**Hand-over after the visit: field research robot**

The customer is an agricultural research institute. Its group studies how a vehicle keeps to a planned path at speed on wet, slippery grass. They need an unmanned, battery-driven robot with four driven and four steered wheels. We expect to build two a year.

**What it must do**
- Run at 7 m/s on level grass for half an hour per charge, and stop from that speed within 3 s.
- Climb a 10° grass bank for a minute, and stay parked on it without power.
- Turn on a 2 m radius, measured at the robot's middle. Travel at 15° to its heading without turning. Reach full steering from straight in 0.6 s.
- Cross rounded bumps 50 mm high and 1 m long at speed.
- Carry 50 kg of changing instruments on a deck of at least 1.3 × 0.75 m. Students must be able to move them with hand tools.

**What it must fit**
- Their satellite antenna: 190 mm across, 5/8-11 UNC socket, at least 1.6 m up with open sky.
- Their laser scanner: 100 × 100 × 117 mm, four M5 threads on a 70 mm square, at the front, tilting from level to 50° down.
- A 48 V supply rated at 6 kW.
- Their trailer: 2.7 m long, 1.5 m wide and 2.1 m high inside, with the wheels at any angle. It takes 550 kg, instruments included.

**Safety and surroundings**
- An emergency stop on the machine to ISO 13850, and another by radio.
- With flat main batteries, two people must be able to push it away.
- Dew, spray and light showers; no pressure washing.

**Cost:** €55,000 to build, without the institute's own instruments.

**Our means:** a small special-vehicle shop with machining, welding and assembly. Outside suppliers do sheet work, castings, mouldings, forgings, printing, extrusions, electronics and coating.

**Design reasoning**

**What wet grass asks of the wheels**

I size for the full 550 kg, or 5.4 kN, which is 1.35 kN a wheel. I take rolling resistance on short grass as 7.5%, so level running needs 405 N. A 10° bank adds 5.4 kN × sin 10° = 937 N. On 540 mm tyres the sum is 1,342 N × 0.27 m / 4 = 91 N m a wheel. The 50 mm bump at speed puts an estimated 4.3 kN on one corner, still to be tested. I use the same force horizontally for a wheel that meets an edge.

**Four drives, each geared 11 to 1**

One central motor would need differentials, which feed the slipping wheel, and shafts with joints that bend by up to 26°. Direct hub motors avoid both. But they need ten times the torque of a geared motor, so roughly ten times its 1.3 kg of active parts. These parts and a planetary reducer together weigh 4.2 kg.

So each wheel gets a frameless motor of 4.3 N m rated and 12 N m peak, with an 11 to 1 reducer. At 94% efficiency the wheel has 44 N m rated and 124 N m peak. Four wheels push 652 N continuously and 1,840 N briefly. At 3,200 rpm the robot does 8.2 m/s.

The reducer takes 140 N m. The centre nut clamps the wheel on its flange with 50 kN: 0.15 × 50 kN × 27 mm = 202 N m by friction on the flange alone, with five pins as backup. A 16 N m spring-applied brake sits on each motor's tail. Four hold 4 × 16 × 11 / 0.27 = 2,600 N, against 937 N on the bank.

**One steering jack an axle**

Skid steering tears the grass and can't travel at an angle. A jack for every wheel would give ideal angles, but needs four screws, motors and drives. The cost aim decides for two: one ball screw an axle moves a centre link, and tie rods turn arms with a 120 mm lever.

A 0.8 N m servo, a 2.5 to 1 belt and a 5 mm lead give 2 kN at 80% efficiency, or 120 N m a wheel. Turning a standing tyre takes about 0.7 × 1,350 N × 0.05 m = 47 N m. A rut pushing with 810 N at the 80 mm kingpin offset adds 65 N m. The total is 112 N m, so the margin is small. At full lock the inner rear wheel's lever shrinks to about 73 mm, and the pair then needs 2.4 kN. The servo's 2 N m peak covers that.

The price is geometry. At the stops the inner and outer wheels differ by 3° in front and 5° behind. Travel at an angle wants no difference; the tightest turn wants 13°. The splayed arms are a compromise.

At 20° of steering, a 2 m radius allows a wheelbase of up to 1,456 mm. I take 1,200 mm.

**Keeping the kingpins upright over bumps**

Without springs, a 50 mm bump unloads other wheels and the path is lost. A trailing arm as long as my wishbones, 280 mm, would lean the kingpin by 8° over 40 mm of travel. Two equal, parallel wishbones keep it upright.

The coil-over damper works at 187 mm from the pivot and the wheel at 280 mm, so a 41 N/mm spring gives 18 N/mm at the wheel. A polyurethane bump stop works over the last 16 mm of wheel travel.

**A welded spine and two towers**

A chassis of slotted profile needs no welding, but wheel shocks would then pass through clamped joints, and the pivot bores must stay in line. I weld two 50 × 30 × 2.5 rails in S355, with 6 mm bulkheads in front of and behind each axle. Tubes tie each pair of bulkheads together at the upper pivots.

Two towers carry the deck, so its load goes down near the axles. Only about 130 kg hangs between them, mostly batteries, whose middle lies over the right rail. At 3 g that is up to 1,150 N m at mid-span, or about 250 MPa if that rail bears it alone. S355 yields at 355 MPa.

The towers also take the dampers' upper ends, 125 mm from the posts' axis. A 4.3 kN strike on one wheel bends the nearer 40 × 40 × 3 post with 840 N m. That is 180 MPa, plus 33 MPa of pull, close to the 235 MPa yield. The deck, bolted across both towers, must brace them. That isn't enough for a part that holds the suspension, so before release the posts must change from S235 to S355: 355 / 213 = 1.7 against yield, at the same weight.

**A deck that students can rebuild**

A welded frame with fixed holes would be stiffer, but every new instrument would mean drilling. The deck frame, masts and shelf are 30 × 30 aluminium profile with 8 mm slots. Two 60 × 30 × 3 girders run beneath from tower to tower. With 165 kg on them at 3 g, the 50 kg payload in the middle, they see about 75 MPa; 6063-T6 yields at about 170 MPa.

The cabinets hang under the deck and leave its top free. The antenna stands on a mast over the rear axle. The scanner hangs under a tilting hood on a front arch.

**Power, stopping and pushing**

Half an hour at 7 m/s takes 405 N × 7 m/s = 2.8 kW at the wheels. At 80% efficiency and with 0.3 kW of electronics that is 1.9 kWh. Lithium would save much of the mass, but the trailer limit allows lead and the cost aim asks for it. Four 12 V, 90 Ah blocks hold 4.3 kWh and weigh 112 kg.

A stop from top speed releases ½ × 550 × 8.2² = 18.5 kJ. The brake chopper takes 28 kJ, but only 9.5 kW, and a full stop begins with 1,840 N × 8.2 m/s = 15 kW, less losses. Whether full batteries take the rest is to be tested; if not, the drives must brake more gently at first. Either stop control makes the motors brake at once; after 3 s a two-channel relay removes the torque and closes the brakes. A separate payload battery can open all brakes when the main ones are flat. On the 10° bank the robot would then roll off by itself, since 937 N of slope beats 405 N of rolling resistance. The release switch now stays on; before the design is released, it must be changed to spring back and close the brakes when let go, and sit where someone who pushes can hold it.

**Processes for two robots a year**

- Frame: sawn tube and laser-cut plate, welded, then reamed and tapped. No press tools.
- Knuckles, motor housings and steering plates: machined 6061, because their bearing seats must line up.
- Wheels: sand-cast A356, eight a year from one pattern. Milling would start from a 32 kg billet and cut most of it away. Casting asks for spokes with flat backs and blended roots; rim bed and hub are turned.
- Cabinets: folded and welded steel sheet.
- Belt guards: printed.

Reducers, motors, dampers, ball joints, bearings and most electronics are bought. The encoder boards and axle controllers are made to our own design.

**Cables that follow steering and bump**

Each wheel drive has a 15 mm power cable and a 7 mm signal cable. Both are clipped to the motor housing near the kingpin, where steering moves them least. They hang in a loop behind the wishbones and rise from a second clip on the tower.

**Order of assembly and service**

The chassis is welded, reamed and coated. Steering gears, motors and corners are built on the bench. Each corner goes between its bulkheads, and its pivot shafts slide in from the rear. Towers, dampers, wheels and batteries follow, then the deck with its cabinets. Shelf, antenna and scanner follow, and the cables come last. The cabinet lids come straight off; the drive case's must then drop below the skirt.

**Check against the brief**

- Speed: met, 8.2 m/s.
- Half an hour per charge: to be tested; 1.9 of 4.3 kWh.
- Stop within 3 s: to be tested on wet grass; the motors need 7 × 550 / 1,840 = 2.1 s if the tyres grip.
- 10° climb: to be tested; it lies above the continuous rating, so the drives cut back after an estimated minute or two.
- Parking on the bank: brakes met, 2,600 N against 937 N; tyre grip to be tested.
- Radius: met, 600 / tan 20° = 1.65 m.
- Travel at 15°: met, 20°.
- Steering time: to be tested; 45 mm at 100 mm/s is 0.45 s plus acceleration.
- Bumps: to be tested, with strain gauges on the tower posts. Ploughed ground at full speed will bottom the suspension.
- Payload and deck: met, 50 kg on 1,505 × 850 mm; shelf, masts and computer take up part of the top.
- Moving instruments: met on the slotted members. The 0.7 m of deck between shelf and mast has only hook tape, and needs a further rail before release.
- Antenna: met, seat at 1.81 m.
- Scanner: met, level to 59° down.
- Supply: met, 48 V and 125 A.
- Trailer: met, 2.41 m long with the hood level, about 1.34 m wide at full lock, 1.90 m high with the suspension extended.
- Mass: met, 420 kg plus 50 kg; to be confirmed on scales.
- Emergency and radio stops: fitted; ISO 13850 to be tested.
- Pushing: to be tested; about 350 N at 470 kg, plus gear drag.
- Showers: to be tested. The vented drive case is the weak place. The drain holes in the tower feet open onto the pads, so the posts dry slowly; the pads must get grooves that lead the water out to their edges.
- Cost: not costed; suppliers' quotes and our own hours must be added up before release. Lead batteries, two steering jacks and processes with little tooling serve it.

Some damper forks will need easing by hand, and the deck plate's cut edges still need rounding. Students reach across them, so the sheet supplier must do it before painting. The model doesn't have these two changes to posts and switch, the rounding, the grooves or the further rail yet: it still has tower posts in S235, a release switch that stays on, in its old place, a deck plate with unrounded edges, plain pads, and no rail on the deck between shelf and mast.

design.py (build123d, millimetres) builds the pieces and their assembly, and ends with product, the parts list, where each made piece names the folder of its shop programs. Part 1 of 6:

FILE: design.py
"""Four-wheel-driven, four-wheel-steered field research robot."""

import math
from collections import defaultdict
from contextlib import contextmanager
from functools import cache
from typing import NamedTuple

from build123d import *


# Running gear
WHEELBASE = 1200
TRACK = 1060
TYRE_D = 540
AXLE_Z = TYRE_D / 2
AXLES = {"front": -WHEELBASE / 2, "rear": WHEELBASE / 2}
SIDES = {"left": -1, "right": 1}
STEER = -12
LOCK = 22  # to the hard stops
BUMP = 40  # wheel travel each way
SCRUB = 80  # kingpin to the middle of the tyre
KINGPIN_Y = TRACK / 2 - SCRUB
WHEEL_TURN = {"front": 44, "rear": 38}

# Wheel and tyre; in a corner's own frame z runs outward from the middle of the tyre and y points up
RIM_D, RIM_W = 410, 66
BEAD_D, BEAD_W = 382.5, 55  # motorcycle rim 15 M/C x 2.15, ISO 4249-3
WELL_D, RIM_INNER_D = 362, 352
SPOKES, SPOKE_BLEND = 5, 6
SPOKE_ROWS = [(40, 14, 45), (85, 21, 36), (130, 17, 25), (179, 10, 13)]  # radius, half width, height
HUB_D, HUB_H, HUB_TIP_D = 136, 58, 62
HUB_BORE, HUB_SEAT, NUT_RECESS_D = 30, 35, 46
KNOB_ROWS, KNOB_H, KNOB_L = 36, 11, 20
VALVE_D, VALVE_TURN = 8, 36

# Hub, knuckle and reducer
BEARING_BORE, BEARING_D, BEARING_W, BEARING_Z = 30, 62, 32, -16
HUB_FLANGE_D, HUB_FLANGE_T, DRIVE_PIN, DRIVE_PCD = 78, 10, (8, 24), 58
WHEEL_WASHER = (21, 44, 4)  # bore, outside, thickness
SEAL_LAND_D, SEAL_W = 40, 7
CIRCLIP_GROOVE_D, CIRCLIP_GROOVE_W = 65, 2.15  # DIN 472
NOSE_D, NOSE_Z, NOSE_FILLET, NUT_ROOM_D = 84, -4, 4, 56
BOSS_D, BOSS_H = 130, 10
KNUCKLE_W, KNUCKLE_T, KNUCKLE_FOOT, KNUCKLE_SHOULDER, KNUCKLE_TOP, KNUCKLE_TOWER = 136, 30, 66, 70, 85, 44
KNUCKLE_OUT, KNUCKLE_IN = -SCRUB + KNUCKLE_T / 2, -SCRUB - KNUCKLE_T / 2
REDUCER_D, REDUCER_POCKET, REDUCER_FLANGE_D, REDUCER_FLANGE_T, REDUCER_PCD, RATIO = 100, 25, 136, 23, 116, 11
HUB_STUB_Z, HUB_THREAD_Z, WHEEL_THREAD_D, WHEEL_THREAD_Z = -90, -58, 20, 58
SPLINE_MODULE, SPLINE_TEETH, SPLINE_RELIEF = 1, 23, 14  # the relief lets the hob run out
HUB_STUB_D = SPLINE_MODULE * (SPLINE_TEETH + 2)
STEERING_ARM, ARM_T, ARM_SCREWS = 120, 10, (-58, -38, 38, 58)
# Ackermann: the splayed arms turn the inner wheel further, by a compromise between what crab travel and counter-steering ask
ARM_SPLAY, SPLAY_OUT = 50, {"front": 1, "rear": -1}

# Wheel motor
MOTOR_D, MOTOR_PILOT_D, MOTOR_PCD = 144, 80, 131
MOTOR_Z = KNUCKLE_IN - REDUCER_FLANGE_T
MOTOR_WALL_Z, MOTOR_END_Z = MOTOR_Z - 18, MOTOR_Z - 70
FIN_GROOVES, FIN_PITCH, FIN_GAP, FIN_DEPTH = 5, 6, 3, 8
STATOR_D, STATOR_BORE, STACK, WINDING_H, AIR_GAP, ROTOR_BORE = 115, 87, 25, 6.5, 0.6, 72
STATOR_SLOTS, STATOR_SLOT_W, STATOR_YOKE, POLES = 24, 5.4, 4.5, 20
STACK_Z = MOTOR_WALL_Z - 2 - WINDING_H
BOND = 0.1  # a toughened epoxy, thick enough to follow the housing's growth of 0.05 at 80 K
STATOR_PIN_TURN, STATOR_PIN_Z, STATOR_PIN_L, DOG = 15, STACK_Z - 20.5, 16, (4, 3)  # a set screw whose dog stands in the stack's keyway
ROTOR_BEARING = (20, 42, 12)  # 6004
ROTOR_END_D, ROTOR_NOSE_Z, ROTOR_TAIL_Z, WAVE_H = 14, -95, -249, 2
SPIGOT_D, SPIGOT_L = 118, 7
SHIELD_IN, SHIELD_FLANGE = MOTOR_END_Z + SPIGOT_L, MOTOR_END_Z - 7
SHIELD_OUT = SHIELD_FLANGE - SPIGOT_L
LEAD_CIRCLE, PHASE_D, PHASE_TURNS, HALL_TURN = 108, 4.5, (97, 90, 83), 250  # leads of 6 mm2, and the Hall sensors' lead
BRAKE_D, BRAKE_L, BRAKE_PCD, BRAKE_BORE = 103, 49.8, 90, 19
BRAKE_HUB_Z = (SHIELD_OUT - 27, SHIELD_OUT - 7.2)
COVER_D, COVER_BORE, COVER_FLANGE_T, COVER_END_Z, COVER_WALL = 119, 114, 11, -278, 10
MOTOR_SOCKETS = {"Power": (0, -38), "Signal": (0, 36)}
MAGNET, MAGNET_Z, MAGNET_SUNK, HOLDER_D, HOLDER_SPIGOT = (6, 2.5), -259, 1.5, 12, (8, 6)
ENCODER_D, ENCODER_HOLES, ENCODER_GAP, BOARD_T = 48, [(0, -18), (0, 18)], 5, 1.6
ENCODER_PLUGS = {"drive": (-17, 0), "stator": (19, 0)}


class Connector(NamedTuple):
    # A round socket that is screwed into a wall, and its keyed angled plug
    neck: float  # the thread in the wall
    flats: float
    barrel: float  # the coupling's thread
    plug: float
    high: float  # from the wall to the cable's axis
    reach: float  # of the elbow
    cable: float


CONNECTORS = {"Power": Connector(25, 30, 27, 33, 32, 56, 15), "Servo": Connector(20, 24, 17, 22, 28, 44, 10), "Signal": Connector(16, 19, 12, 16, 24, 36, 7)}
SOCKET_HEX, SOCKET_BARREL, SOCKET_NECK = 4, 10, 10

# Rubber-lined clips to DIN 3016 hold both ends of the motor cables' loops, a pair on one screw
CLIP_W, CLIP_T, CLIP_WALL, CLIP_REACH = 12, 1, 2.5, 9.5  # width; tab; band with its lining; from the screw to the cable's sheath
LOCK_WASHER = (5.3, 9, 1)
MOTOR_CLIP_Z, MOTOR_CLIP_RISE = MOTOR_END_Z + 20, 45  # the screw, and the cables' angle to the motor's axis
CHEEK_CLIP, CHEEK_CLIP_LEAN = (90, 530), 30  # the screw's x from the axle and z, and the cables' lean to the front

# Suspension
PIVOT_Y, BALL_RISE = 170, 112
WISHBONE = KINGPIN_Y - PIVOT_Y
SWING = round(math.degrees(math.asin(BUMP / WISHBONE)), 1)
BULKHEAD_X, BULKHEAD_T = 80, 6  # inner faces from the axle
PIVOT_D, BUSH_D, BUSH_L, BUSH_FLANGE = 16, 18, 17, 1
PIVOT_ENDS, PIVOT_SLOT = (-BULKHEAD_X - BULKHEAD_T - 4, BULKHEAD_X + BULKHEAD_T + 10), (5, 3)  # the slot's width and depth
KEEPER, KEEPER_SCREWS = (22, 32, 4), [(-20, 9), (-20, -9)]  # from the pivot
EYE, EYE_L, PIVOT_PLAY = 30, 40, 0.3
EYE_X = BULKHEAD_X - PIVOT_PLAY - BUSH_FLANGE - EYE_L / 2
LEG, LEG_WALL, LEG_X = 25, 2.5, 15.5
ARM_NOSE_Y, ARM_NOSE_W, ARM_NOSE_R = 172, 64, 26
LEG_ANGLE = math.degrees(math.atan2(EYE_X - LEG_X, ARM_NOSE_Y - EYE / 2))
LEG_L = math.hypot(EYE_X - LEG_X, ARM_NOSE_Y - EYE / 2)
BALL_JOINT_D, BALL_D = 35, 24
DAMPER_TOP, DAMPER_FOOT = (200, 680), (365, 425)  # y, z of the eyes
DAMPER_L = math.dist(DAMPER_TOP, DAMPER_FOOT)
DAMPER_D, DAMPER_EYE_W, DAMPER_STROKE, LUG_T = 48, 26, 27, 5
SPRING_D, SPRING_WIRE, SPRING_TOP, SPRING_FOOT = 44, 7.5, 40, 34
BUMP_STOP, BUMP_STOP_GAP = (10, 25, 60), 16  # bore, outside, length; it sits on the rod inside the spring, so far under the cylinder

# Steering gear, measured from its axle
LINK_X, LINK_Z, LINK_D, LINK_FLAT, LINK_FLAT_L = -117.5, 346, 25, 4, 32
LINK_L = 2 * (PIVOT_Y + 14)
LINK_SHIFT = -STEERING_ARM * math.sin(math.radians(STEER))
LINK_STROKE = round(STEERING_ARM * math.sin(math.radians(LOCK)))
SCREW_OFFSET, SCREW_LEAD, BELT_CENTRES = 57.5, 5, 77.6
PULLEY_TEETH, BELT_PITCH, BELT_W = (24, 60), 3, 9
YOKE_T, YOKE_H = 56, 56
GEAR_HALF = LINK_STROKE + YOKE_T / 2
GEAR_PLATE_T, GEAR_H, GEAR_L = 20, 96, 212
GEAR_BACK = -BULKHEAD_X - BULKHEAD_T - LINK_X  # from the link to the bulkhead
GEAR_SCREW_Z = 32
SERVO_X, SERVO, SERVO_L, SERVO_WALL, SERVO_HOLES = -SCREW_OFFSET - BELT_CENTRES, 60, 135, 8, 24.75
SCREW_BEARING = (12, 32, 10)  # 7201
COLUMN_D, COLUMN_Y, COLUMN_PILOT, GEAR_PIN = 16, 39, (12, 6), (6, 16)
ADJUSTER_L, ADJUSTER_NOSE, ADJUSTER_NUT = 16, 2, (36, 4)
SENSOR_AT = (-75, -40)
GUARD_SCREWS = [(-99, 40), (-99, -40)]
HOOD_T, HOOD_SCREW_X = 3, (2, -40, -88)
LINK_BUSH, WIPER, SHAFT_FLAT = (28, 15), (33, 5), 0.5  # outside and length; depth of the flats under the pulleys
ROD_END_W, ROD_END_L, ROD_END_GAP, TIE_ROD_INSET = 14, 48, 8, 29

# Chassis
RAIL_Y, RAIL_W, RAIL_H, RAIL_WALL, RAIL_L, RAIL_TOP = 120, 30, 50, 2.5, 1740, 250
CHASSIS_HALF = RAIL_Y + RAIL_W / 2
CROSS_TUBES, CROSS_TUBE_H = (-825, -166, 126, 825), 40
BULKHEAD_TIE_Z, BULKHEAD_TIE_L = AXLE_Z + BALL_RISE, 2 * BULKHEAD_X - 0.4  # over each rail, a tube joins the two bulkheads at the upper pivots
FLOOR_T, FLOOR_X = 3, (-420, 510)
FLOOR_Z = RAIL_TOP + FLOOR_T
TRAY_X, TRAY_L, TRAY_Y, TRAY_LIP = -20, 322, 575, 50
BUMPER_D, BUMPER_WALL, BUMPER_X, BUMPER_MIDDLE, BUMPER_R, BUMPER_BEND, BUMPER_END = 40, 2, 1088, 280, 1060, 19.5, 80
BUMPER_ARM, BUMPER_ARM_X, BUMPER_BOLTS, NOTCH_LAND = 35, 780, (800, 842), 12
BUMPER_Z = RAIL_TOP + BUMPER_ARM / 2
SLEEVE_D, SLEEVE_HOLE = 12, 12.1  # the bolts pass through welded sleeves

# Towers, measured from their axles
PAD_T, FOOT_T, TOP_T, FOOT_X = 12, 12, 8, (BULKHEAD_X + BULKHEAD_T, 180)
FOOT_SCREWS = [(x, y) for x in (108, 165) for y in (-75, 75)]
POST, POST_WALL, POST_X, POST_Y = 40, 3, 125, 112
POST_Z = RAIL_TOP + PAD_T + FOOT_T
CHEEK_T, CHEEK_Y, WEB_T, WEB_HOLE_Z = 4, POST_Y + POST / 2, 2, 600
HEAD_Z = (658, 790)
TOWER_BOLT_X, BEAM_BOLT_Y = 85, 75

# Deck; all members are 30 x 30 profile with slot 8
PROFILE, SLOT_W, SLOT_LIP, SLOT_DEPTH, CORE_D = 30, 8.2, 2.1, 9, 6.8
HALF = PROFILE / 2
SUNK = {8: SLOT_DEPTH, 6: SLOT_DEPTH + 2}  # depth of a screw head's seat
DECK_X, DECK_HALF, DECK_Z, DECK_T = (-700, 805), 425, 875, 4
DECK_L, DECK_MID = DECK_X[1] - DECK_X[0], sum(DECK_X) / 2
FRAME_TOP = DECK_Z - DECK_T
FRAME_UNDER = FRAME_TOP - PROFILE
TOWER_TOP = FRAME_UNDER - TOP_T
DECK_RAIL_Y = DECK_HALF - HALF
BOLTED_BEAMS = (DECK_X[0] + HALF, *(x + TOWER_BOLT_X for x in AXLES.values()))
DECK_BEAMS, CABINET_BEAMS = (*BOLTED_BEAMS, DECK_X[1] - HALF), (-85, 155, 220, 415)
GIRDER, GIRDER_WALL, GIRDER_Y = (60, 30), 3, 180  # two box sections under the beams, from tower to tower
GIRDER_SCREWS = sorted((*BOLTED_BEAMS[1:], *CABINET_BEAMS))
CHOPPER = (CABINET_BEAMS[1] - CABINET_BEAMS[0] - 20, 100, 50)  # it hangs under two beams, in the open air
SKIRT_T, SKIRT_SLOPE, SKIRT_W, SKIRT_LIP, SKIRT_TIP, SKIRT_CORNER = 2, 18, 93, 16, (38, 44), 75
STAY_X, STAY_W, STAY_T, STAY_HOLE = (-497, -116, 266, 647), 50, 4, 24  # from the middle of the deck
SKIRT_SCREWS = [(x, STAY_HOLE) for x in (STAY_X[0], STAY_X[-1])]
GRIP_STRIPS, GRIP_W, GRIP_L, GRIP_T = (490, 645), 55, 780, 1
DECK_GROMMET, GROMMET_D = (-225, 120), 50
TAPE, TAPE_X, TAPE_PITCH, TAPES = (25, 420, 2), 59, 58, {0: -180, 1: -180, 2: -180, 4: -115, 5: -115}  # which, and its middle in y

# Shelf, masts and payload
SHELF_X, SHELF_Y, SHELF_Z, SHELF_BAR_X = (-635, -155), (-330, 35), 1075, -600
SPARE_RAIL_X, MAST_X, REAR_POST_X = -490, 578, 765
POST_FOOT = DECK_Z + PROFILE
GOAL_Y, GOAL_Z, GOAL_END, FRONT_POST_TOP, MAST_TOP = SHELF_Y[1], 1515, 810, 1545, 1790
MAST_PLATE, MAST_PLATE_T, MAST_PLATE_SCREW = (160, 80), GOAL_Y - PROFILE, 58  # width, and height over the goalpost rail's middle
STOP_AERIAL, STOP_AERIAL_Z = (12, 85), 1680
ANTENNA_D, ANTENNA_H, ADAPTER_H, ROD_ANTENNA = 190, 54, 20, (25, 205)
BEACON_Y, BEACON_Z, BEACON_D = 270, 1150, 86
SHELF_BOARD, SHELF_BOARD_X = (230, SHELF_Y[1] - SHELF_Y[0] + PROFILE, 12), -445
RECEIVER, RECEIVER_AT, RECEIVER_HOLES = (175, 190, 58), (-443, -205), [(-60, 0), (60, 0)]
CAMERA_AT, CAMERA_PLATE_T = (-688, -150), 4
COMPUTER, COMPUTER_AT, COMPUTER_HOLES = (280, 240, 45), (-325, -200), [(-110, -80), (110, 80)]
LAPTOP, LAPTOP_AT = (350, 260, 30), (225, -70)
MODEM_Z = 1385
CABLE_TIES = {"Mast": [(MAST_X, 0, 1630), (MAST_X, 0, 1365)], "Rear post": [(REAR_POST_X, GOAL_Y, 1435), (REAR_POST_X, GOAL_Y, 925)],
              "Front post": [(SHELF_X[1], GOAL_Y, 1535)]}

# Arch and scanner
ARCH_X, ARCH_FOOT_T, ARCH_LOW_Z = -955, 6, 430
ARCH_FOOT_Z, ARCH_FOOT_X = RAIL_TOP + BUMPER_ARM, (-1062, -905)
ARCH_PLATE_T, ARCH_PLATE_SCREWS = 2, [(x, y) for x in (-915, -730) for y in (-BEAM_BOLT_Y, BEAM_BOLT_Y)]
TILT_AT, TILT, TILT_RANGE = (-1012, 674), 20, (0, 59)
SHADE_L, SHADE_W, SHADE_T, SHADE_LIP, SHADE_BACK, SHADE_RISE = 306, 260, 3, 35, 20, 19
BRACKET_Z, BRACKET_SCREWS = (575, 690), (595, 650)
SCANNER, SCANNER_X, SCANNER_HOLES = (100, 100, 117), -117, [(x, y) for x in (-35, 35) for y in (-35, 35)]

# Batteries, two by two
BATTERY, BATTERY_LID, BATTERY_AT = (169, 306, 214), 30, (-35, 130)
BATTERY_GAP, PAN_ROOM, BATTERY_PAD = 12, 0.5, (120, 100)  # foam holds the blocks against the pan's rim, and yields to cases up to 2 over size
PAN, PAN_T, MAT_T = [2 * size + BATTERY_GAP + 2 * PAN_ROOM for size in BATTERY[:2]], 3, 3
BATTERY_Z = FLOOR_Z + PAN_T + MAT_T
CLAMP_SPAN, CLAMP_BAR, CLAMP_WALL, CLAMP_ROD_L = 664, (40, 20), 2, 270
CASE, CASE_AT = (160, 170, 190), (5, -340)
CONVERTER, CONVERTER_AT = (146, 98, 98), (23, -480)
TRAY_HOLES = [(x + dx, y) for x, y in (CASE_AT, CONVERTER_AT) for dx in (-50, 50)]


class Cabinet(NamedTuple):
    """A box under the deck's beams. In its own frame the back lies on z = 0, y points up from the middle of the lid, and z toward the lid."""
    x: float
    side: int
    lid_y: float
    w: float
    h: float  # of the lid
    header: float  # the fixed strip over the lid, which lets it come straight off under rail and skirt
    deep: float
    beams: tuple  # that it hangs from
    hangers: tuple  # where along them
    studs: list  # of its mounting plate
    entries: dict  # name: its piece, the wall

    @property
    def top(self):
        return self.h / 2 + self.header


def both_sides(*points):
    return [(s * x, y) for x, y in points for s in (1, -1)]


WALL_T, MARGIN, ENTRY_D, DRAIN_D, DRAIN_HEAD = 2, 20, 63, 12, (18, 6)
MOUNT_T, GASKET_T, LID_GAP = 6, 3, 2  # mounting plate; the gasket is squeezed by a third, to the rivet nuts' heads
CONTROL_BOX = Cabinet(35, -1, 390, 300, 318, 52, 170, CABINET_BEAMS[:2], (250, 360), both_sides((117, 20), (117, -126)), {
    "upper": ("Payload entry", "-x", 170, 95), "lower": ("Battery entry", "-x", -100, 110), "side box": ("Side entry", "+x", 170, 110),
    "back": ("Trunk entry", "back", 92, -45)})
SIDE_BOX = Cabinet(321, -1, 390, 266, 174, 52, 120, CABINET_BEAMS[2:], (300, 360), both_sides((100, 54), (100, -54)), {
    "control box": ("Side entry", "-x", 98, 60), "back": ("Network entry", "back", 62, 0)})
DRIVE_CASE = Cabinet(150, 1, 379, 574, 227, 6, 180, CABINET_BEAMS[::3], (250, 360), both_sides((254, 80), (254, -80)), {
    "rear": ("Cable entry", "-x", 0, 115), "front": ("Cable entry", "+x", 0, 115), "back": ("Supply entry", "back", 0, -54)})
MEMBRANES = [(-10, 14), (10, 14), (-21, -3), (21, -3), (-12, -18), (12, -18), (0, -4), (0, -22)]  # of an entry plate
ENTRIES = {  # which membranes are pierced, and by what cable; the others stay shut
    "Cable entry": {0: 15, 1: 15, 2: 7, 3: 7, 6: 10, 7: 5},
    "Battery entry": {0: 12, 1: 12, 5: 6},
    "Payload entry": {2: 8, 3: 5, 4: 7, 5: 5},
    "Side entry": {2: 5, 3: 5},
    "Trunk entry": {0: 12, 1: 12, 2: 8, 3: 8},
    "Network entry": {2: 5, 3: 6},
    "Supply entry": {0: 12, 1: 12, 2: 8, 3: 8, 5: 5, 6: 12},
}
VENT_D, VENT_PITCH, VENT_ROWS = 16, 37.5, [(-38, 12), (-1, 12), (36, 3), (73, 3)]  # height, holes in the row
LID_PLUGS = [(x, 36) for x in (158, 203)]
FILTER_MAT = (480, 170, 6)  # behind the vents

# Panel of the control box, from the middle of its lid
STOP_AT, ISOLATOR_AT, GAUGE_AT, DISPLAY_AT = (87, -102), (0, 0), (0, -102), (0, 77)
LAMPS = [(-87, 74), (87, 74)]  # ready; brakes released
TOGGLES = {"Toggle": [(-87, -9), (44, -9)], "Reset toggle": [(87, -9)], "Release toggle": [(-87, -102)]}  # the first two: computer, scanner
GAUGE_D, DISPLAY = 52, (45, 26)
PANEL_BLOCK, PANEL_BLOCK_AT = (70, 24, 20), (-20, 42)  # inside the lid
CHARGE_AT = (CONTROL_BOX.w / 2, -109, 75)  # in the rear wall


class Unit(NamedTuple):
    # A bought unit on the mounting plate of a cabinet, with an ear and a screw at each end
    size: tuple
    places: list
    turn: float = 0


UNITS = {
    "Traction drive": (DRIVE_CASE, Unit((80, 90, 45), [(x, 34) for x in (160, 72, -72, -160)])),
    "Steering drive": (DRIVE_CASE, Unit((56, 70, 30), both_sides((234, 20)))),
    "Distribution block": (DRIVE_CASE, Unit((50, 80, 40), [(0, 38)])),
    "Main fuse": (CONTROL_BOX, Unit((36, 90, 36), [(-92, -52)])),
    "Minus bar": (CONTROL_BOX, Unit((36, 70, 25), [(-44, -88)])),
    "Isolator": (CONTROL_BOX, Unit((56, 80, 60), [ISOLATOR_AT], 90)),
    "Contactor": (CONTROL_BOX, Unit((58, 60, 62), [(15, -92)])),
    "Gyro": (SIDE_BOX, Unit((58, 58, 36), [(-80, 0)])),
    "Network switch": (SIDE_BOX, Unit((64, 90, 28), [(-12, 0)])),
}
EAR = 7  # from a unit's end to its screw
DIN_RAIL_L, DIN_RAIL_Y, DIN_SCREWS = 250, 85, (-105, 105)
CONTROLLER, CONTROLLER_AT, CONTROLLER_GAP = (130, 62), both_sides((150, -60)), 10
CONTROLLER_HOLES = [(x, y) for x in (-60, 60) for y in (-26, 26)]
CONTROLLER_PLUGS = {"left": (-40, 25), "right": (-18, 25), "steering": (4, 25), "drives": (42, 25), "supply": (-40, -25), "sensor": (46, -25)}

COARSE = {3: 0.5, 4: 0.7, 5: 0.8, 6: 1, 8: 1.25, 10: 1.5, 12: 1.75}
FINE_PITCH, LEAD_IN = 1.5, 0.8
LIGHT, PRESS, TIGHT = 0.01, 0.03, 0.06  # interference: small bearings; keys and pins; wheel bearings, ball joints and bushes
WIDE_WASHERS = {4: (4.3, 12, 1.6), 6: (6.4, 18, 1.6), 8: (8.4, 23, 4)}  # bore, outside, thickness
WASHER_M6 = (6.4, 12, 1.6)
CLEARANCE = {3: 3.4, 4: 4.5, 5: 5.5, 6: 6.6, 8: 9, 10: 11}
X, Y, Z = Vector(1, 0, 0), Vector(0, 1, 0), Vector(0, 0, 1)
ON = (Align.CENTER, Align.CENTER, Align.MIN)


# ---------------------------------------------------------------- features

def frame(origin, z=Z, x=None, y=None):
    """A place by its origin, its z axis and one other axis."""
    if y is not None:
        x = Vector(y).cross(Vector(z))
    return Plane(origin=origin, x_dir=x, z_dir=z).location


def rounding(before, corner, after):
    """Where the arc at a corner starts, passes and ends; a sharp corner is one point."""
    at = Vector(corner[:2])
    if len(corner) == 2:
        return [at]
    a, b = [(Vector(p[:2]) - at).normalized() for p in (before, after)]
    half = math.radians(a.get_angle(b)) / 2
    reach, rise = corner[2] / math.tan(half), corner[2] / math.sin(half) - corner[2]
    return [at + a * reach, at + (a + b).normalized() * rise, at + b * reach]


def outline(corners, plane=Plane.XY):
    """A sketch from corners (x, y), or (x, y, radius) where they are rounded."""
    if sum(a[0] * b[1] - b[0] * a[1] for a, b in zip(corners, [*corners[1:], corners[0]])) < 0:
        corners = corners[::-1]
    turns = [rounding(corners[k - 2], corners[k - 1], corner) for k, corner in enumerate(corners)]
    with BuildSketch(plane) as sketch:
        with BuildLine():
            for k, turn in enumerate(turns):
                Line(turns[k - 1][-1], turn[0])
                if len(turn) > 1:
                    ThreePointArc(*turn)
        make_face()
    return sketch.sketch


def mirrored(corners):
    """The corners of the half at +x, and their mirror images."""
    return [*corners, *[(-c[0], *c[1:]) for c in corners[::-1]]]


def oblong(x0, x1, y0, y1, radius):
    return [(x0, y0, radius), (x1, y0, radius), (x1, y1, radius), (x0, y1, radius)]


def spin(section, mode=Mode.ADD):
    """Turns a section of (radius, z) corners about z."""
    revolve(outline(section, Plane.XZ), Axis.Z, mode=mode)


def disc(d, z0, z1, bore=0, at=(0, 0), mode=Mode.ADD):
    """A round or a ring between two heights."""
    with BuildSketch(Plane.XY.offset(z0)) as sketch:
        with Locations(at):
            Circle(d / 2)
            if bore:
                Circle(bore / 2, mode=Mode.SUBTRACT)
    extrude(sketch.sketch, z1 - z0, mode=mode)


def slab(w, h, z0, z1, radius=0, at=(0, 0), mode=Mode.ADD):
    """A block between two heights, with its upright edges rounded."""
    with BuildSketch(Plane.XY.offset(z0)) as sketch:
        with Locations(at):
            RectangleRounded(w, h, radius) if radius else Rectangle(w, h)
    extrude(sketch.sketch, z1 - z0, mode=mode)


def hexagon(flats, z0, z1, mode=Mode.ADD):
    with BuildSketch(Plane.XY.offset(z0)) as sketch:
        RegularPolygon(flats / 2, 6, major_radius=False)
    extrude(sketch.sketch, z1 - z0, mode=mode)


def pierce(d, points):
    """Holes right through along z."""
    with Locations(*points):
        Hole(d / 2)


def lead_in(d, z, at=(0, 0), way=-1):
    """Chamfers the mouth of a bore that goes from that height down, or up."""
    with Locations(frame((*at, z), Z * way)):
        Cone(d / 2 + LEAD_IN, d / 2, LEAD_IN, align=ON, mode=Mode.SUBTRACT)


def bar_end(r, z, way=1):
    """The chamfer at a bar's end, from its face outward."""
    return [(r - LEAD_IN, z), (r, z - way * LEAD_IN)]


def circle_of(d, angles):
    return [(d / 2 * math.cos(math.radians(a)), d / 2 * math.sin(math.radians(a))) for a in angles]


class Bore(NamedTuple):
    """A drilled hole. kind: drill, flat (a counterbore), ream or tap; depth: of the full diameter, or of the thread."""
    at: tuple
    along: Vector
    d: float
    depth: float
    kind: str = "drill"
    blind: bool = False
    fine: float = 0

    @property
    def pitch(self):
        return self.fine or COARSE[self.d]

    @property
    def pilot(self):
        """Diameter and depth of the drill that goes first."""
        if self.kind == "drill":
            return self.d, self.depth
        if self.kind == "ream":
            return round(self.d - 0.5, 1), self.depth + 0.5
        return round(self.d - self.pitch + 0.01, 1), self.depth + 2.5 * self.pitch


def drill(bores):
    """Cuts the holes; a blind one has its pilot hole and the drill's point under it."""
    cutters = []
    for bore in bores:
        section = [(0, 0), (bore.d / 2, 0), (bore.d / 2, bore.depth), (0, bore.depth)]
        if bore.blind:
            d, deep = bore.pilot
            section[3:] = [*([(d / 2, bore.depth), (d / 2, deep)] if d < bore.d else []), (0, deep + 0.3 * d)]
        with BuildPart() as cutter:
            spin(section)
        cutters.append(frame(bore.at, bore.along) * cutter.part)
    if cutters:
        add(cutters, mode=Mode.SUBTRACT)


def threads(bores):
    """The tapped holes of a bought unit, as the product lists them."""
    return [{"male": False, "d": b.d, "pitch": b.pitch, "from": b.at, "to": Vector(b.at) + b.along * b.depth} for b in bores if b.kind == "tap"]


def thread(d, pitch, z0, z1, male=True):
    return {"male": male, "d": d, "pitch": pitch, "from": (0, 0, z0), "to": (0, 0, z1)}


def flange(a, b, folds, t, spread=0):
    """Folds a flange onto the edge a to b of a sheet that lies from z = 0 to t, left of that edge.

    folds: (degrees up, straight length) in turn, each with an inside radius of t. spread widens all beyond the first bend at both ends."""
    a, b = Vector(a), Vector(b)
    run = (b - a).normalized()
    plane = Plane(origin=a, x_dir=run.cross(Z), z_dir=-run)
    point, heading, strips = Vector(0, t / 2), X, []
    for angle, straight in folds:
        across = Z.cross(heading) * t / 2
        centre = point + across * math.copysign(3, angle)
        arcs = [[centre + (point + across * s - centre).rotate(Axis.Z, angle * f) for f in (0, 0.5, 1)] for s in (-1, 1)]
        strips.append(Wire([*(Edge.make_three_point_arc(*arc) for arc in arcs), *(Edge.make_line(arcs[0][k], arcs[1][k]) for k in (0, 2))]))
        heading = heading.rotate(Axis.Z, angle)
        ends = [arc[2] for arc in arcs]
        strips.append(Wire.make_polygon([*ends, *(p + heading * straight for p in ends[::-1])]))
        point = (ends[0] + ends[1]) / 2 + heading * straight
    for k, strip in enumerate(strips):
        more = spread if k else 0
        extrude(plane.offset(more) * Face(strip), (b - a).length + 2 * more, dir=run)


def tube_section(w, h, wall):
    """A welded box section with its corner radii."""
    with BuildSketch() as sketch:
        RectangleRounded(w, h, 1.5 * wall)
        RectangleRounded(w - 2 * wall, h - 2 * wall, 0.5 * wall, mode=Mode.SUBTRACT)
    return sketch.sketch


def keyway(width, length, floor, z):
    """A closed keyway along z in the +x side of a shaft, DIN 6885, P9."""
    with BuildSketch(Plane.YZ.offset(floor)) as sketch:
        with Locations((0, z)):
            SlotOverall(length - PRESS, width - PRESS, rotation=90)
    extrude(sketch.sketch, width, mode=Mode.SUBTRACT)


def keyed_bore(d, width, to, z0, z1):
    """A bore with its keyway toward +x."""
    disc(d, z0, z1, mode=Mode.SUBTRACT)
    slab(to, width, z0, z1, at=(to / 2, 0), mode=Mode.SUBTRACT)


def spline_section(play=0):
    """Involute teeth of 20 degrees, one of them on +x. They stand a quarter module proud of the stub; play widens them for its hub."""
    pitch, pressure = SPLINE_MODULE * SPLINE_TEETH / 2, math.radians(20)
    base, root, tip = pitch * math.cos(pressure), pitch - 1.25 * SPLINE_MODULE + 8 * play, pitch + 1.25 * SPLINE_MODULE

    def flank(r, side, tooth):
        roll = math.acos(min(1, base / r))
        half = math.pi / (2 * SPLINE_TEETH) + play / pitch + math.tan(pressure) - pressure - math.tan(roll) + roll
        return circle_of(2 * r, [tooth * 360 / SPLINE_TEETH + side * math.degrees(half)])[0]

    with BuildSketch() as sketch:
        with BuildLine():
            for k in range(SPLINE_TEETH):
                for side in (-1, 1):
                    Line(flank(root, side, k), flank(base, side, k))
                    ThreePointArc(*[flank(r, side, k) for r in (base, pitch, tip)])
                Line(flank(tip, -1, k), flank(tip, 1, k))
                Line(flank(root, 1, k), flank(root, -1, k + 1))
        make_face()
    return sketch.sketch


# ---------------------------------------------------------------- standard parts

@cache
def make_cap_screw(d, length):
    head, key = {3: (5.5, 2.5), 4: (7, 3), 5: (8.5, 4), 6: (10, 5), 8: (13, 6), 10: (16, 8)}[d]
    with BuildPart() as screw:
        spin([(0, -length), (d / 2 - 0.5, -length), (d / 2, 0.5 - length), (d / 2, 0), (head / 2, 0), (head / 2, 0.9 * d), (head / 2 - 0.1 * d, d), (0, d)])
        hexagon(key, 0.45 * d, d, Mode.SUBTRACT)
    return screw.part


@cache
def make_button_screw(d, length):
    head, key = {4: (7.6, 2.5), 5: (9.5, 3), 6: (10.5, 4), 8: (14, 5)}[d]
    with BuildPart() as screw:
        spin([(0, -length), (d / 2 - 0.5, -length), (d / 2, 0.5 - length), (d / 2, 0), (head / 2, 0), (head / 2, 0.1 * d), (0.38 * head, 0.42 * d, d / 2),
              (0.24 * head, 0.55 * d), (0, 0.55 * d)])
        hexagon(key, 0.22 * d, d, Mode.SUBTRACT)
    return screw.part


def make_nut(d, flats, high, collar=0):
    """A hexagon nut; collar is the height of a nylon insert."""
    with BuildPart() as nut:
        hexagon(flats, 0, high)
        if collar:
            disc(0.9 * flats, high, high + collar)
        pierce(d, [(0, 0)])
    return nut.part


def make_ring(bore, d, high):
    """A washer, spacer, sleeve, magnet or rod."""
    with BuildPart() as ring:
        disc(d, 0, high, bore)
    return ring.part


def make_stud(d, length):
    with BuildPart() as stud:
        disc(d, -length, 0)
    return stud.part


def make_set_screw(d, length):
    with BuildPart() as screw:
        spin([(0, -length), (0.38 * d, -length), (d / 2, 0.12 * d - length), (d / 2, 0), (0, 0)])
        hexagon(d / 2, -0.4 * length, 0, Mode.SUBTRACT)
    return screw.part


def make_clinch_nut():
    """Blind, so that no water follows the screw."""
    with BuildPart() as nut:
        spin([(3, -0.9), (4.37, -0.9), (4.37, 0), (5.5, 0), (5.5, 11), (0, 11), (0, 9), (3, 9)])
    return nut.part


def make_rivet_nut():
    # As set; the collar that folds up behind the sheet isn't drawn
    with BuildPart() as nut:
        spin([(2, LID_GAP), (4.5, LID_GAP), (4.5, 0), (3, 0), (3, -12), (0, -12), (0, -11), (2, -11)])
    return nut.part


def make_dowel(d, length):
    with BuildPart() as pin:
        spin([(0, 0), *bar_end(d / 2, 0, -1), *bar_end(d / 2, length)[::-1], (0, length)])
    return pin.part


def make_key(width, high, length):
    with BuildPart() as key:
        with BuildSketch():
            SlotOverall(length, width)
        extrude(amount=high)
    return key.part


def ball_rows(bore, d, width, play=0, mode=Mode.ADD):
    """The path of the balls; a bearing as wide as its bore has two rows."""
    with Locations(*[(0, 0, k * width) for k in ((0.3, 0.7) if width >= bore else (0.5,))]):
        Torus((bore + d) / 4, 0.14 * (d - bore) + play, mode=mode)


def make_inner_ring(bore, d, width):
    with BuildPart() as ring:
        r, land = bore / 2, bore / 2 + 0.16 * (d - bore)
        spin([(r + 0.6, 0), (land, 0), (land, width), (r + 0.6, width), (r, width - 0.6), (r, 0.6)])
        ball_rows(bore, d, width, 0.03, Mode.SUBTRACT)
    return ring.part


def make_outer_ring(bore, d, width):
    """The outer ring with the balls and seals, which lie a little below its faces."""
    land, inner = d / 2 - 0.14 * (d - bore), bore / 2 + 0.16 * (d - bore) + 0.05
    with BuildPart() as ring:
        spin([(inner, 0.5), (land, 0.5), (land, 0), (d / 2 - 0.5, 0), (d / 2, 0.5), (d / 2, width - 0.5), (d / 2 - 0.5, width), (land, width), (land, width - 0.5),
              (inner, width - 0.5)])
        ball_rows(bore, d, width)
    return ring.part


def make_circlip(outside, bore, t):
    with BuildPart() as ring:
        disc(outside, 0, t, bore)
        slab(6, outside / 2, 0, t, at=(0, -outside / 4), mode=Mode.SUBTRACT)
        pierce(2, circle_of((outside + bore) / 2, (-105, -75)))
    return ring.part


def make_o_ring(bore, cord):
    with BuildPart() as ring:
        Torus((bore + cord) / 2, cord / 2)
    return ring.part


def make_socket(name):
    """It stands on the wall's outer face; the contacts' insert stands out inside."""
    size = CONNECTORS[name]
    with BuildPart() as socket:
        disc(size.neck - 6, -2 * SOCKET_NECK, 0)
        disc(size.neck, -SOCKET_NECK, 0)
        hexagon(size.flats, 0, SOCKET_HEX)
        disc(size.barrel, 0, SOCKET_HEX + SOCKET_BARREL)
    return socket.part


def make_plug(name):
    """Coupling ring, body and elbow; the cable leaves along +x."""
    size = CONNECTORS[name]
    seat, r = SOCKET_HEX + SOCKET_BARREL, size.cable / 2 + 3.5
    with BuildPart() as plug:
        spin([(size.barrel / 2, SOCKET_HEX + 1), (size.plug / 2, SOCKET_HEX + 1), (size.plug / 2, seat + 3), (r + 0.4, seat + 4), (r + 0.4, size.high + r + 1, 2),
              (0, size.high + r + 1), (0, seat), (size.barrel / 2, seat)])
        with Locations(frame((0, 0, size.high), X)):
            Cylinder(r, size.reach, align=ON)
        with Locations(frame((size.reach, 0, size.high), -X)):
            Cylinder(size.cable / 2, 12, align=ON, mode=Mode.SUBTRACT)
    return plug.part


def clip_eye(name):
    """From a clip's screw and seat to the axis of its cable."""
    r = CONNECTORS[name].cable / 2
    return r + CLIP_REACH, r + CLIP_WALL


def make_cable_clip(name):
    """The screw is the z axis, and the cable runs along y."""
    reach, rise = clip_eye(name)
    with BuildPart() as clip:
        disc(CLIP_W, 0, CLIP_T)
        slab(reach, CLIP_W, 0, CLIP_T, at=(reach / 2, 0))
        with Locations(frame((reach, 0, rise), Y, Z)):
            Cylinder(rise, CLIP_W)
            Hole(CONNECTORS[name].cable / 2)
        pierce(CLEARANCE[5], [(0, 0)])
    return clip.part


def make_grommet(hole, wall):
    r = hole / 2
    with BuildPart() as grommet:
        spin([(r - 4, -2.5), (r + 1.5, -2.5), (r + 2, 0), (r, 0), (r, wall), (r + 5, wall), (r + 4, wall + 3), (r - 4, wall + 3)])
    return grommet.part


def make_breather_drain():
    """It stands on a cabinet's wall, and its barb snaps in behind."""
    r, (head, high) = DRAIN_D / 2, DRAIN_HEAD
    with BuildPart() as drain:
        spin([(r - 1.2, -WALL_T - 4), (r - 0.3, -WALL_T - 4), (r + 0.5, -WALL_T), (r, -WALL_T), (r, 0), (head / 2, 0), (head / 2, high, 0.8 * high), (0, high), (0, 0),
              (r - 1.2, 0)])
    return drain.part


LID_HOLE = 25  # hole in the panel
LID_HEAD = 30  # head diameter
LID_TALL = 1.6  # head height above the panel
LID_CROWN = 1  # how much of that is domed
LID_DEEP = 9.5  # depth behind the panel's front
LID_PANEL_MIN = 0.8  # thinnest panel
LID_PANEL_MAX = 3.2  # thickest panel
LID_WALL = 1.27  # finger thickness
LID_FINGERS = 6  # fingers


def make_lid_plug():
    ball = (LID_HEAD ** 2 / 4 + LID_CROWN ** 2) / (2 * LID_CROWN)
    shank, barb = LID_HOLE / 2 - 0.05, LID_HOLE / 2 + 0.2 + LID_HOLE * 0.01
    with BuildPart() as plug:
        with Locations((0, 0, LID_TALL / 2)):
            Cylinder(LID_HEAD / 2, LID_TALL)
        with Locations((0, 0, LID_TALL - ball)):
            Sphere(ball, mode=Mode.INTERSECT)  # the head's crown
        with Locations((0, 0, -LID_DEEP / 2)):
            Cylinder(shank - 0.5, LID_DEEP)
        with Locations((0, 0, -LID_PANEL_MIN / 4)):
            Cylinder(shank, LID_PANEL_MIN / 2)
        with Locations((0, 0, -(LID_PANEL_MIN / 2 + LID_PANEL_MAX + 0.6) / 2)):
            Cone(barb, shank, LID_PANEL_MAX + 0.6 - LID_PANEL_MIN / 2)  # long ramp: wedges behind thin and thick panels
        with Locations((0, 0, -(LID_PANEL_MAX + 0.6 + LID_DEEP) / 2)):
            Cone(shank - 0.5, barb, LID_DEEP - LID_PANEL_MAX - 0.6)
        with Locations((0, 0, -LID_DEEP / 2)):
            Cylinder(shank - LID_WALL, LID_DEEP, mode=Mode.SUBTRACT)
        with Locations((0, 0, -LID_DEEP / 2 - 0.4)):
            with PolarLocations(LID_HOLE / 2, LID_FINGERS):
                Box(LID_HOLE * 0.5, 0.8 + LID_HOLE * 0.06, LID_DEEP - 0.8, mode=Mode.SUBTRACT)  # slots between the fingers
    return plug.part


def make_hammer_nut():
    with BuildPart() as nut:
        extrude(outline(mirrored([(6.2, -4.2), (8, -2.4), (8, 0), (3.9, 0), (3.9, 1.6)]), Plane.YZ), 3.9, both=True)
        extrude(outline([(-3.9, -8, 3.5), (3.9, -8), (3.9, 8, 3.5), (-3.9, 8)]), 5, both=True, mode=Mode.INTERSECT)
        disc(17, 0, 2, 7.8, mode=Mode.SUBTRACT)
        pierce(6, [(0, 0)])
    return nut.part


def make_tube_plug(w, h, wall, deep, round_tube=False):
    """A head, and a sleeve with four ribs that grip the tube's bore."""
    def layer(inset, z0, z1, mode=Mode.ADD):
        if round_tube:
            disc(w - 2 * inset, z0, z1, mode=mode)
        else:
            slab(w - 2 * inset, h - 2 * inset, z0, z1, max(1.5 * wall - inset, 0.5), mode=mode)

    with BuildPart() as plug:
        layer(0, 0, 5)
        fillet(plug.edges().group_by(Axis.Z)[-1], 2)
        layer(wall + 1.2, -deep, 0)
        for k in range(1, 5):
            layer(wall - 0.04, -k * deep / 4.5, 0.9 - k * deep / 4.5)
        layer(wall + 2.8, -deep, 0, Mode.SUBTRACT)
    return plug.part


# ---------------------------------------------------------------- wheel

def both_ways(corners):
    """The corners of a section at +z, and their mirror images."""
    return [*corners, *[(c[0], -c[1], *c[2:]) for c in corners[::-1]]]


RIM_BED = [(WELL_D / 2, 8, 3), (BEAD_D / 2, 17, 3), (BEAD_D / 2, BEAD_W / 2, 3), (RIM_D / 2, BEAD_W / 2)]
RIM_INSIDE = [(RIM_INNER_D / 2 + 11, RIM_W / 2), (RIM_INNER_D / 2 + 9, 22, 6), (RIM_INNER_D / 2 + 1, 14, 6), (RIM_INNER_D / 2, 0)]
HUB_DOME = [(HUB_D / 2, 0), (HUB_D / 2 - 3, 27, 40), (HUB_TIP_D / 2, HUB_H)]
ROTOR_KEY, BRAKE_KEY = (5, 5, 16), (6, 6, 18)  # DIN 6885 A: width, height, length
DRIVE_PINS = circle_of(DRIVE_PCD, range(0, 360, 360 // SPOKES))
FLANGE_ROOM_R = HUB_FLANGE_D / 2 + 1
WHEEL_BORE = [(FLANGE_ROOM_R + LEAD_IN, 0), (FLANGE_ROOM_R, LEAD_IN), (FLANGE_ROOM_R, HUB_FLANGE_T), (HUB_BORE / 2 + LEAD_IN, HUB_FLANGE_T),
              (HUB_BORE / 2, HUB_FLANGE_T + LEAD_IN), (HUB_BORE / 2, HUB_SEAT + 2)]
VALVE_WAY = X.rotate(Axis.Z, VALVE_TURN)
WHEEL_BORES = [Bore(VALVE_WAY * (WELL_D / 2), -VALVE_WAY, VALVE_D + 0.5, 7),
               *[Bore((*p, HUB_FLANGE_T), Z, DRIVE_PIN[0] + 0.2, DRIVE_PIN[1] - HUB_FLANGE_T + 2, blind=True) for p in DRIVE_PINS]]


def spoke_section(radius, half, high):
    with BuildSketch(Plane.YZ.offset(radius)) as sketch:
        with BuildLine():
            Bezier((-half, 0), (-0.9 * half, 0.6 * high), (0, 1.6 * high), (0.9 * half, 0.6 * high), (half, 0))
            Line((half, 0), (-half, 0))
        make_face()
    return sketch.sketch


@cache
def spokes():
    """Five ridged spokes, flat at the back where the mould parts."""
    with BuildPart() as spoke:
        loft([spoke_section(*row) for row in SPOKE_ROWS])
    return [Rot(0, 0, k * 360 / SPOKES) * spoke.part for k in range(SPOKES)]


def add_spokes(wheel):
    """Joins hub and rim, with a blend at both ends of each spoke."""
    add(spokes())
    fillet([edge for edge in wheel.edges().filter_by(GeomType.BSPLINE) if (edge @ 0.5).Z > 0.5], SPOKE_BLEND)


def make_wheel():
    half = [*RIM_BED, (RIM_D / 2, RIM_W / 2), *RIM_INSIDE]
    with BuildPart() as wheel:
        spin([*half, *[(c[0], -c[1], *c[2:]) for c in half[-2::-1]]])
        spin([(0, 0), *HUB_DOME, (0, HUB_H)])
        add_spokes(wheel)
        spin([(0, 0), *WHEEL_BORE, (0, WHEEL_BORE[-1][1])], Mode.SUBTRACT)
        disc(NUT_RECESS_D, HUB_SEAT, HUB_H, mode=Mode.SUBTRACT)
        drill(WHEEL_BORES)
    return wheel.part


def make_tyre():
    bead, flange_top, crown = BEAD_D / 2 - 0.5, RIM_D / 2, TYRE_D / 2 - KNOB_H  # the beads grip the rim
    outside = [(crown, 22, 34), (234, 46, 24), (flange_top + 1, BEAD_W / 2 + 3), (flange_top, BEAD_W / 2), (bead + 3.5, BEAD_W / 2), (bead, BEAD_W / 2 - 3.5)]
    inside = [(bead, 19), (flange_top + 2, 22), (234, 39, 18), (crown - 6, 19, 28)]
    half = [*outside, *inside]
    pitch, tread = 360 / KNOB_ROWS, TYRE_D / 2
    middle = [(crown - 3, -9), (tread, -7.5), (tread, 7.5), (crown - 3, 9)]
    beside = [(crown - 3, 6), (tread - 0.5, 8), (tread - 3.5, 23), (crown - 6.5, 22)]
    shoulder = [(crown - 8, 25), (tread - 7, 32), (tread - 17, 45), (crown - 21, 38)]
    knobs = []
    for section, sides, start in ((middle, (1,), 0), (beside, (1, -1), 0.5), (shoulder, (1, -1), 0)):
        for side in sides:
            with BuildPart() as knob:
                extrude(outline([(r, side * z) for r, z in section], Plane.XZ), KNOB_L / 2, both=True)
            knobs += [Rot(0, 0, (k + start + 0.25) * pitch) * knob.part for k in range(KNOB_ROWS)]
    with BuildPart() as tyre:
        spin([*half[::-1], *[(c[0], -c[1], *c[2:]) for c in half]])
        add(knobs)
    return tyre.part

def make_inner_tube():
    def bag(gap):
        return both_ways([(WELL_D / 2 + gap, 5), (BEAD_D / 2 + gap, 16 - gap), (RIM_D / 2 + 2, 21 - gap), (234, 38.5 - gap, 17 - gap),
                          (TYRE_D / 2 - KNOB_H - 6 - gap, 19 - gap, 27 - gap)])

    with BuildPart() as tube:
        spin(bag(0.5))
        spin(bag(2), Mode.SUBTRACT)
        with Locations(frame(X * (WELL_D / 2 + 1.5), -X)):
            Cylinder(VALVE_D / 2, 30, align=ON)
    return tube.part


# ---------------------------------------------------------------- hub and knuckle

BEARING_END = BEARING_Z - BEARING_W
SPLINE_END, FLANGE_R, LAND_END = HUB_THREAD_Z - SPLINE_RELIEF, HUB_FLANGE_D / 2, NOSE_Z + 1
HUB_SHAFT_OUT = [  # from the wheel's end to the flange
    (WHEEL_THREAD_D / 2 - 1.2, WHEEL_THREAD_Z), (WHEEL_THREAD_D / 2, WHEEL_THREAD_Z - 1.2), (WHEEL_THREAD_D / 2, HUB_SEAT - 1),
    (HUB_BORE / 2 - 0.6, HUB_SEAT - 1), (HUB_BORE / 2 - 0.01, HUB_SEAT - 1.6), (HUB_BORE / 2 - 0.01, HUB_FLANGE_T), *bar_end(FLANGE_R, HUB_FLANGE_T)]
HUB_SHAFT_IN = [  # from the reducer's end to the flange; the bearing seat is k6
    *bar_end(HUB_STUB_D / 2, HUB_STUB_Z, -1), (HUB_STUB_D / 2, HUB_THREAD_Z),
    (BEARING_BORE / 2 - 1.2, HUB_THREAD_Z), (BEARING_BORE / 2, HUB_THREAD_Z + 1.2), (BEARING_BORE / 2, BEARING_END),
    (BEARING_BORE / 2 + 0.005, BEARING_END + 3), (BEARING_BORE / 2 + 0.005, BEARING_Z), (SEAL_LAND_D / 2 - 1, BEARING_Z), (SEAL_LAND_D / 2, BEARING_Z + 2.5),
    (SEAL_LAND_D / 2, LAND_END), (SEAL_LAND_D / 2 - LAND_END, 0), *bar_end(FLANGE_R, 0, -1)]
HUB_RELIEFS = [  # diameter, from, to
    (WHEEL_THREAD_D - 2.2, HUB_SEAT - 1, HUB_SEAT + 2), (BEARING_BORE - 2.2, BEARING_END, BEARING_END + 3),
    (SPLINE_MODULE * (SPLINE_TEETH - 2.8), SPLINE_END, HUB_THREAD_Z)]
TAB_W, TAB_WASHER_T, TAB_FLOOR, TAB_SLOT = 5, 1.25, 12.3, (HUB_THREAD_Z - 1, BEARING_END + 0.5)  # for a tab washer MB6, DIN 5406
HUB_BORES = [Bore((*p, HUB_FLANGE_T), -Z, DRIVE_PIN[0] - PRESS, HUB_FLANGE_T, "ream") for p in DRIVE_PINS]


def make_hub_shaft():
    """The centre nut clamps the wheel on the flange with 50 kN: that holds 290 N m by friction and 570 N m of tilt. Five pins back it up."""
    with BuildPart() as shaft:
        spin([(0, WHEEL_THREAD_Z), *HUB_SHAFT_OUT, *HUB_SHAFT_IN[::-1], (0, HUB_STUB_Z)])
        for d, z0, z1 in HUB_RELIEFS:
            disc(SEAL_LAND_D, z0, z1, d, mode=Mode.SUBTRACT)
        with BuildSketch(Plane.XY.offset(HUB_STUB_Z)):
            Circle(HUB_STUB_D)
            add(spline_section(), mode=Mode.SUBTRACT)
        extrude(amount=SPLINE_END - HUB_STUB_Z, mode=Mode.SUBTRACT)
        with BuildSketch(Plane.YZ.offset(TAB_FLOOR)), Locations((0, sum(TAB_SLOT) / 2)):
            SlotCenterToCenter(TAB_SLOT[1] - TAB_SLOT[0], TAB_W, rotation=90)
        extrude(amount=TAB_W, mode=Mode.SUBTRACT)
        drill(HUB_BORES)
        for bore in HUB_BORES:
            lead_in(bore.d, HUB_FLANGE_T, bore.at[:2])
    return shaft.part


def make_shaft_seal():
    r, out = SEAL_LAND_D / 2, BEARING_D / 2
    with BuildPart() as seal:
        spin([(out - 0.8, 0), (out, 0.7), (out, SEAL_W), (out - 3, SEAL_W), (out - 3, 2), (r + 2.1, 2), (r + 2.5, 6.6), (r + 1.6, 6.6), (r, 5), (r + 1.4, 1.8),
              (r, 0.7), (r, 0.3), (r + 1.6, 0)])
    return seal.part


def make_hub_nut():
    with BuildPart() as nut:
        spin([(15, 0), (19, 0), (22.5, 2), (22.5, 7), (15, 7)])
        with PolarLocations(22.5, 4):
            Box(4, 5, 14, mode=Mode.SUBTRACT)
    return nut.part


def make_tab_washer():
    """Its inner tab lies in the shaft's slot, and one outer tab is bent into a slot of the nut."""
    t, w = TAB_WASHER_T, TAB_W - 0.3
    with BuildPart() as washer:
        disc(38, 0, t, BEARING_BORE + 0.1)
        slab(4, w, 0, t, at=(TAB_FLOOR + 2.2, 0))
        with PolarLocations(21.5, 12, 360 / 13, 360 * 12 / 13):
            Box(6, w, t, align=ON)
        slab(4, w, 0, t, at=(20, 0))
        slab(t, w, 0, t + 4, at=(22 - t / 2, 0))
    return washer.part


REDUCER_SCREWS = circle_of(REDUCER_PCD, (30, 150, 210, 330))
MOTOR_SCREWS = circle_of(REDUCER_PCD, (60, 120, 240, 300))
KNUCKLE_OUTLINE = mirrored([(KNUCKLE_TOWER / 2, -KNUCKLE_TOP, 4), (KNUCKLE_TOWER / 2, -KNUCKLE_FOOT, 10), (KNUCKLE_W / 2, -KNUCKLE_FOOT, 30),
                            (KNUCKLE_W / 2, KNUCKLE_SHOULDER, 4), (KNUCKLE_TOWER / 2 - 4, KNUCKLE_SHOULDER, 9.5), (KNUCKLE_TOWER / 2 - 4, KNUCKLE_TOP, 4)])
KNUCKLE_BORES = [*[Bore((0, s * KNUCKLE_TOP, -SCRUB), -s * Y, 12, 20, "tap", True) for s in (1, -1)],
                 *[Bore((x, KNUCKLE_SHOULDER, -SCRUB), -Y, 8, 16.5, "tap", True) for x in ARM_SCREWS]]
POCKET_D, BEARING_SEAT_D, BOSS_Z = REDUCER_D + 0.1, BEARING_D - TIGHT, KNUCKLE_OUT + BOSS_H


def make_knuckle():
    """The boss is wider than the reducer's pocket, so that the nose stands on 15 of metal."""
    with BuildPart() as knuckle:
        extrude(outline(KNUCKLE_OUTLINE, Plane.XY.offset(KNUCKLE_IN)), KNUCKLE_T)
        spin([(0, KNUCKLE_OUT), (BOSS_D / 2, KNUCKLE_OUT), (BOSS_D / 2, BOSS_Z), (NOSE_D / 2, BOSS_Z, NOSE_FILLET), (NOSE_D / 2, NOSE_Z), (0, NOSE_Z)])
        spin([(0, NOSE_Z), (BEARING_SEAT_D / 2 + LEAD_IN, NOSE_Z), (BEARING_SEAT_D / 2, NOSE_Z - LEAD_IN), (BEARING_SEAT_D / 2, BEARING_END),
              (NUT_ROOM_D / 2, BEARING_END), (NUT_ROOM_D / 2, KNUCKLE_IN + REDUCER_POCKET),
              (POCKET_D / 2, KNUCKLE_IN + REDUCER_POCKET), (POCKET_D / 2, KNUCKLE_IN + LEAD_IN), (POCKET_D / 2 + LEAD_IN, KNUCKLE_IN), (0, KNUCKLE_IN)],
              Mode.SUBTRACT)
        disc(CIRCLIP_GROOVE_D, BEARING_Z, BEARING_Z + CIRCLIP_GROOVE_W, mode=Mode.SUBTRACT)
        pierce(CLEARANCE[6], REDUCER_SCREWS)
        drill(KNUCKLE_BORES)
    return knuckle.part


STEERING_ARM_BORES = [Bore((STEERING_ARM, ARM_SPLAY, ARM_T), -Z, 10.1, ARM_T), *[Bore((x, 0, ARM_T), -Z, 8.2, ARM_T) for x in ARM_SCREWS]]


def make_steering_arm():
    """It lies on both shoulders of the knuckle, round its tower, with either face up; the kingpin is its z axis."""
    tip = [(Vector(STEERING_ARM, ARM_SPLAY) + Vector(14, 13 * s).rotate(Axis.Z, 45)) for s in (-1, 1)]
    corners = [(-KNUCKLE_W / 2, -14, 8), (-30, -30, 30), (66, -30, 40), *[(p.X, p.Y, 11) for p in tip], (55, 30, 60), (-30, 30, 30), (-KNUCKLE_W / 2, 14, 8)]
    with BuildPart() as arm:
        extrude(outline(corners), ARM_T)
        slab(57, KNUCKLE_T + 1.2, 0, ARM_T, 2, mode=Mode.SUBTRACT)
        drill(STEERING_ARM_BORES)
    return arm.part


# ---------------------------------------------------------------- reducer, motor, brake and encoder

REDUCER_BORES = [Bore((*p, KNUCKLE_IN), -Z, 6, 18, "tap") for p in REDUCER_SCREWS]
REDUCER_SINK = 7  # the motor's screws lie below the flange's face


def make_reducer_case():
    front = KNUCKLE_IN + REDUCER_POCKET - 1
    with BuildPart() as case:
        spin([(20.1, front), (REDUCER_D / 2 - 1, front), (REDUCER_D / 2, front - 1), (REDUCER_D / 2, KNUCKLE_IN), (REDUCER_FLANGE_D / 2, KNUCKLE_IN),
              (REDUCER_FLANGE_D / 2, MOTOR_Z), (MOTOR_PILOT_D / 2, MOTOR_Z),
              (MOTOR_PILOT_D / 2, MOTOR_Z + 3.5), (13.1, MOTOR_Z + 3.5), (13.1, MOTOR_Z + 8), (16.1, MOTOR_Z + 8), (16.1, MOTOR_Z + 12.2), (42.1, MOTOR_Z + 12.2),
              (42.1, front - 6), (20.1, front - 6)])
        drill([*REDUCER_BORES, *[Bore((*p, KNUCKLE_IN), -Z, 11, REDUCER_SINK, "flat") for p in MOTOR_SCREWS]])
        pierce(CLEARANCE[6], MOTOR_SCREWS)
    return case.part


def make_reducer_output():
    """The planet carrier with its splined hub."""
    front = KNUCKLE_IN + REDUCER_POCKET - 7.1
    with BuildPart() as carrier:
        spin([(0, HUB_THREAD_Z - 2), (20, HUB_THREAD_Z - 2), (20, front), (42, front), (42, MOTOR_Z + 12.3), (13.5, MOTOR_Z + 12.3), (13.5, ROTOR_NOSE_Z + 3),
              (0, ROTOR_NOSE_Z + 3)])
        extrude(Plane.XY.offset(HUB_STUB_Z - 1) * spline_section(0.03), HUB_THREAD_Z - HUB_STUB_Z, mode=Mode.SUBTRACT)
    return carrier.part


def make_reducer_input():
    """The sun gear's hollow shaft."""
    with BuildPart() as sun:
        spin([(0, ROTOR_NOSE_Z + 2), (13, ROTOR_NOSE_Z + 2), (13, MOTOR_Z + 12.1), (16, MOTOR_Z + 12.1), (16, MOTOR_Z + 8.1), (13, MOTOR_Z + 8.1),
              (13, MOTOR_Z + 4), (0, MOTOR_Z + 4)])
        keyed_bore(ROTOR_END_D, ROTOR_KEY[0], ROTOR_END_D / 2 + 2.3, MOTOR_Z, ROTOR_NOSE_Z + 2)
    return sun.part


SHIELD_SCREWS = circle_of(MOTOR_PCD, (45, 135, 225, 315))
BRAKE_SCREWS = circle_of(BRAKE_PCD, (30, 150, 270))
SEAT_R, SLIDING_SEAT_R, SHOULDER_R = (ROTOR_BEARING[1] - LIGHT) / 2, ROTOR_BEARING[1] / 2 + 0.01, ROTOR_BEARING[1] / 2 - 3.5
STATOR_SEAT_R = STATOR_D / 2 + BOND
HOUSING_FRONT = [(MOTOR_PILOT_D / 2 - 0.6, MOTOR_Z + 3), (MOTOR_PILOT_D / 2 - 0.02, MOTOR_Z + 2.4), (MOTOR_PILOT_D / 2 - 0.02, MOTOR_Z),
                 (REDUCER_FLANGE_D / 2, MOTOR_Z), (MOTOR_D / 2, MOTOR_Z - 4)]
HOUSING_REAR = [(MOTOR_D / 2 - 1, MOTOR_END_Z), (MOTOR_D / 2, MOTOR_END_Z + 1)]
HOUSING_BORE = [(SPIGOT_D / 2 + 0.6, MOTOR_END_Z), (SPIGOT_D / 2, MOTOR_END_Z + 1.5), (SPIGOT_D / 2, SHIELD_IN + 0.5), (STATOR_SEAT_R + 0.6, SHIELD_IN + 0.5),
                (STATOR_SEAT_R, SHIELD_IN + 1.1), (STATOR_SEAT_R, STACK_Z), (STATOR_D / 2 - 1.8, STACK_Z), (STATOR_D / 2 - 1.8, MOTOR_WALL_Z),
                (SEAT_R + 0.6, MOTOR_WALL_Z),
                (SEAT_R, MOTOR_WALL_Z + 0.6), (SEAT_R, MOTOR_WALL_Z + ROTOR_BEARING[2]), (SHOULDER_R, MOTOR_WALL_Z + ROTOR_BEARING[2]), (SHOULDER_R, MOTOR_Z + 3)]
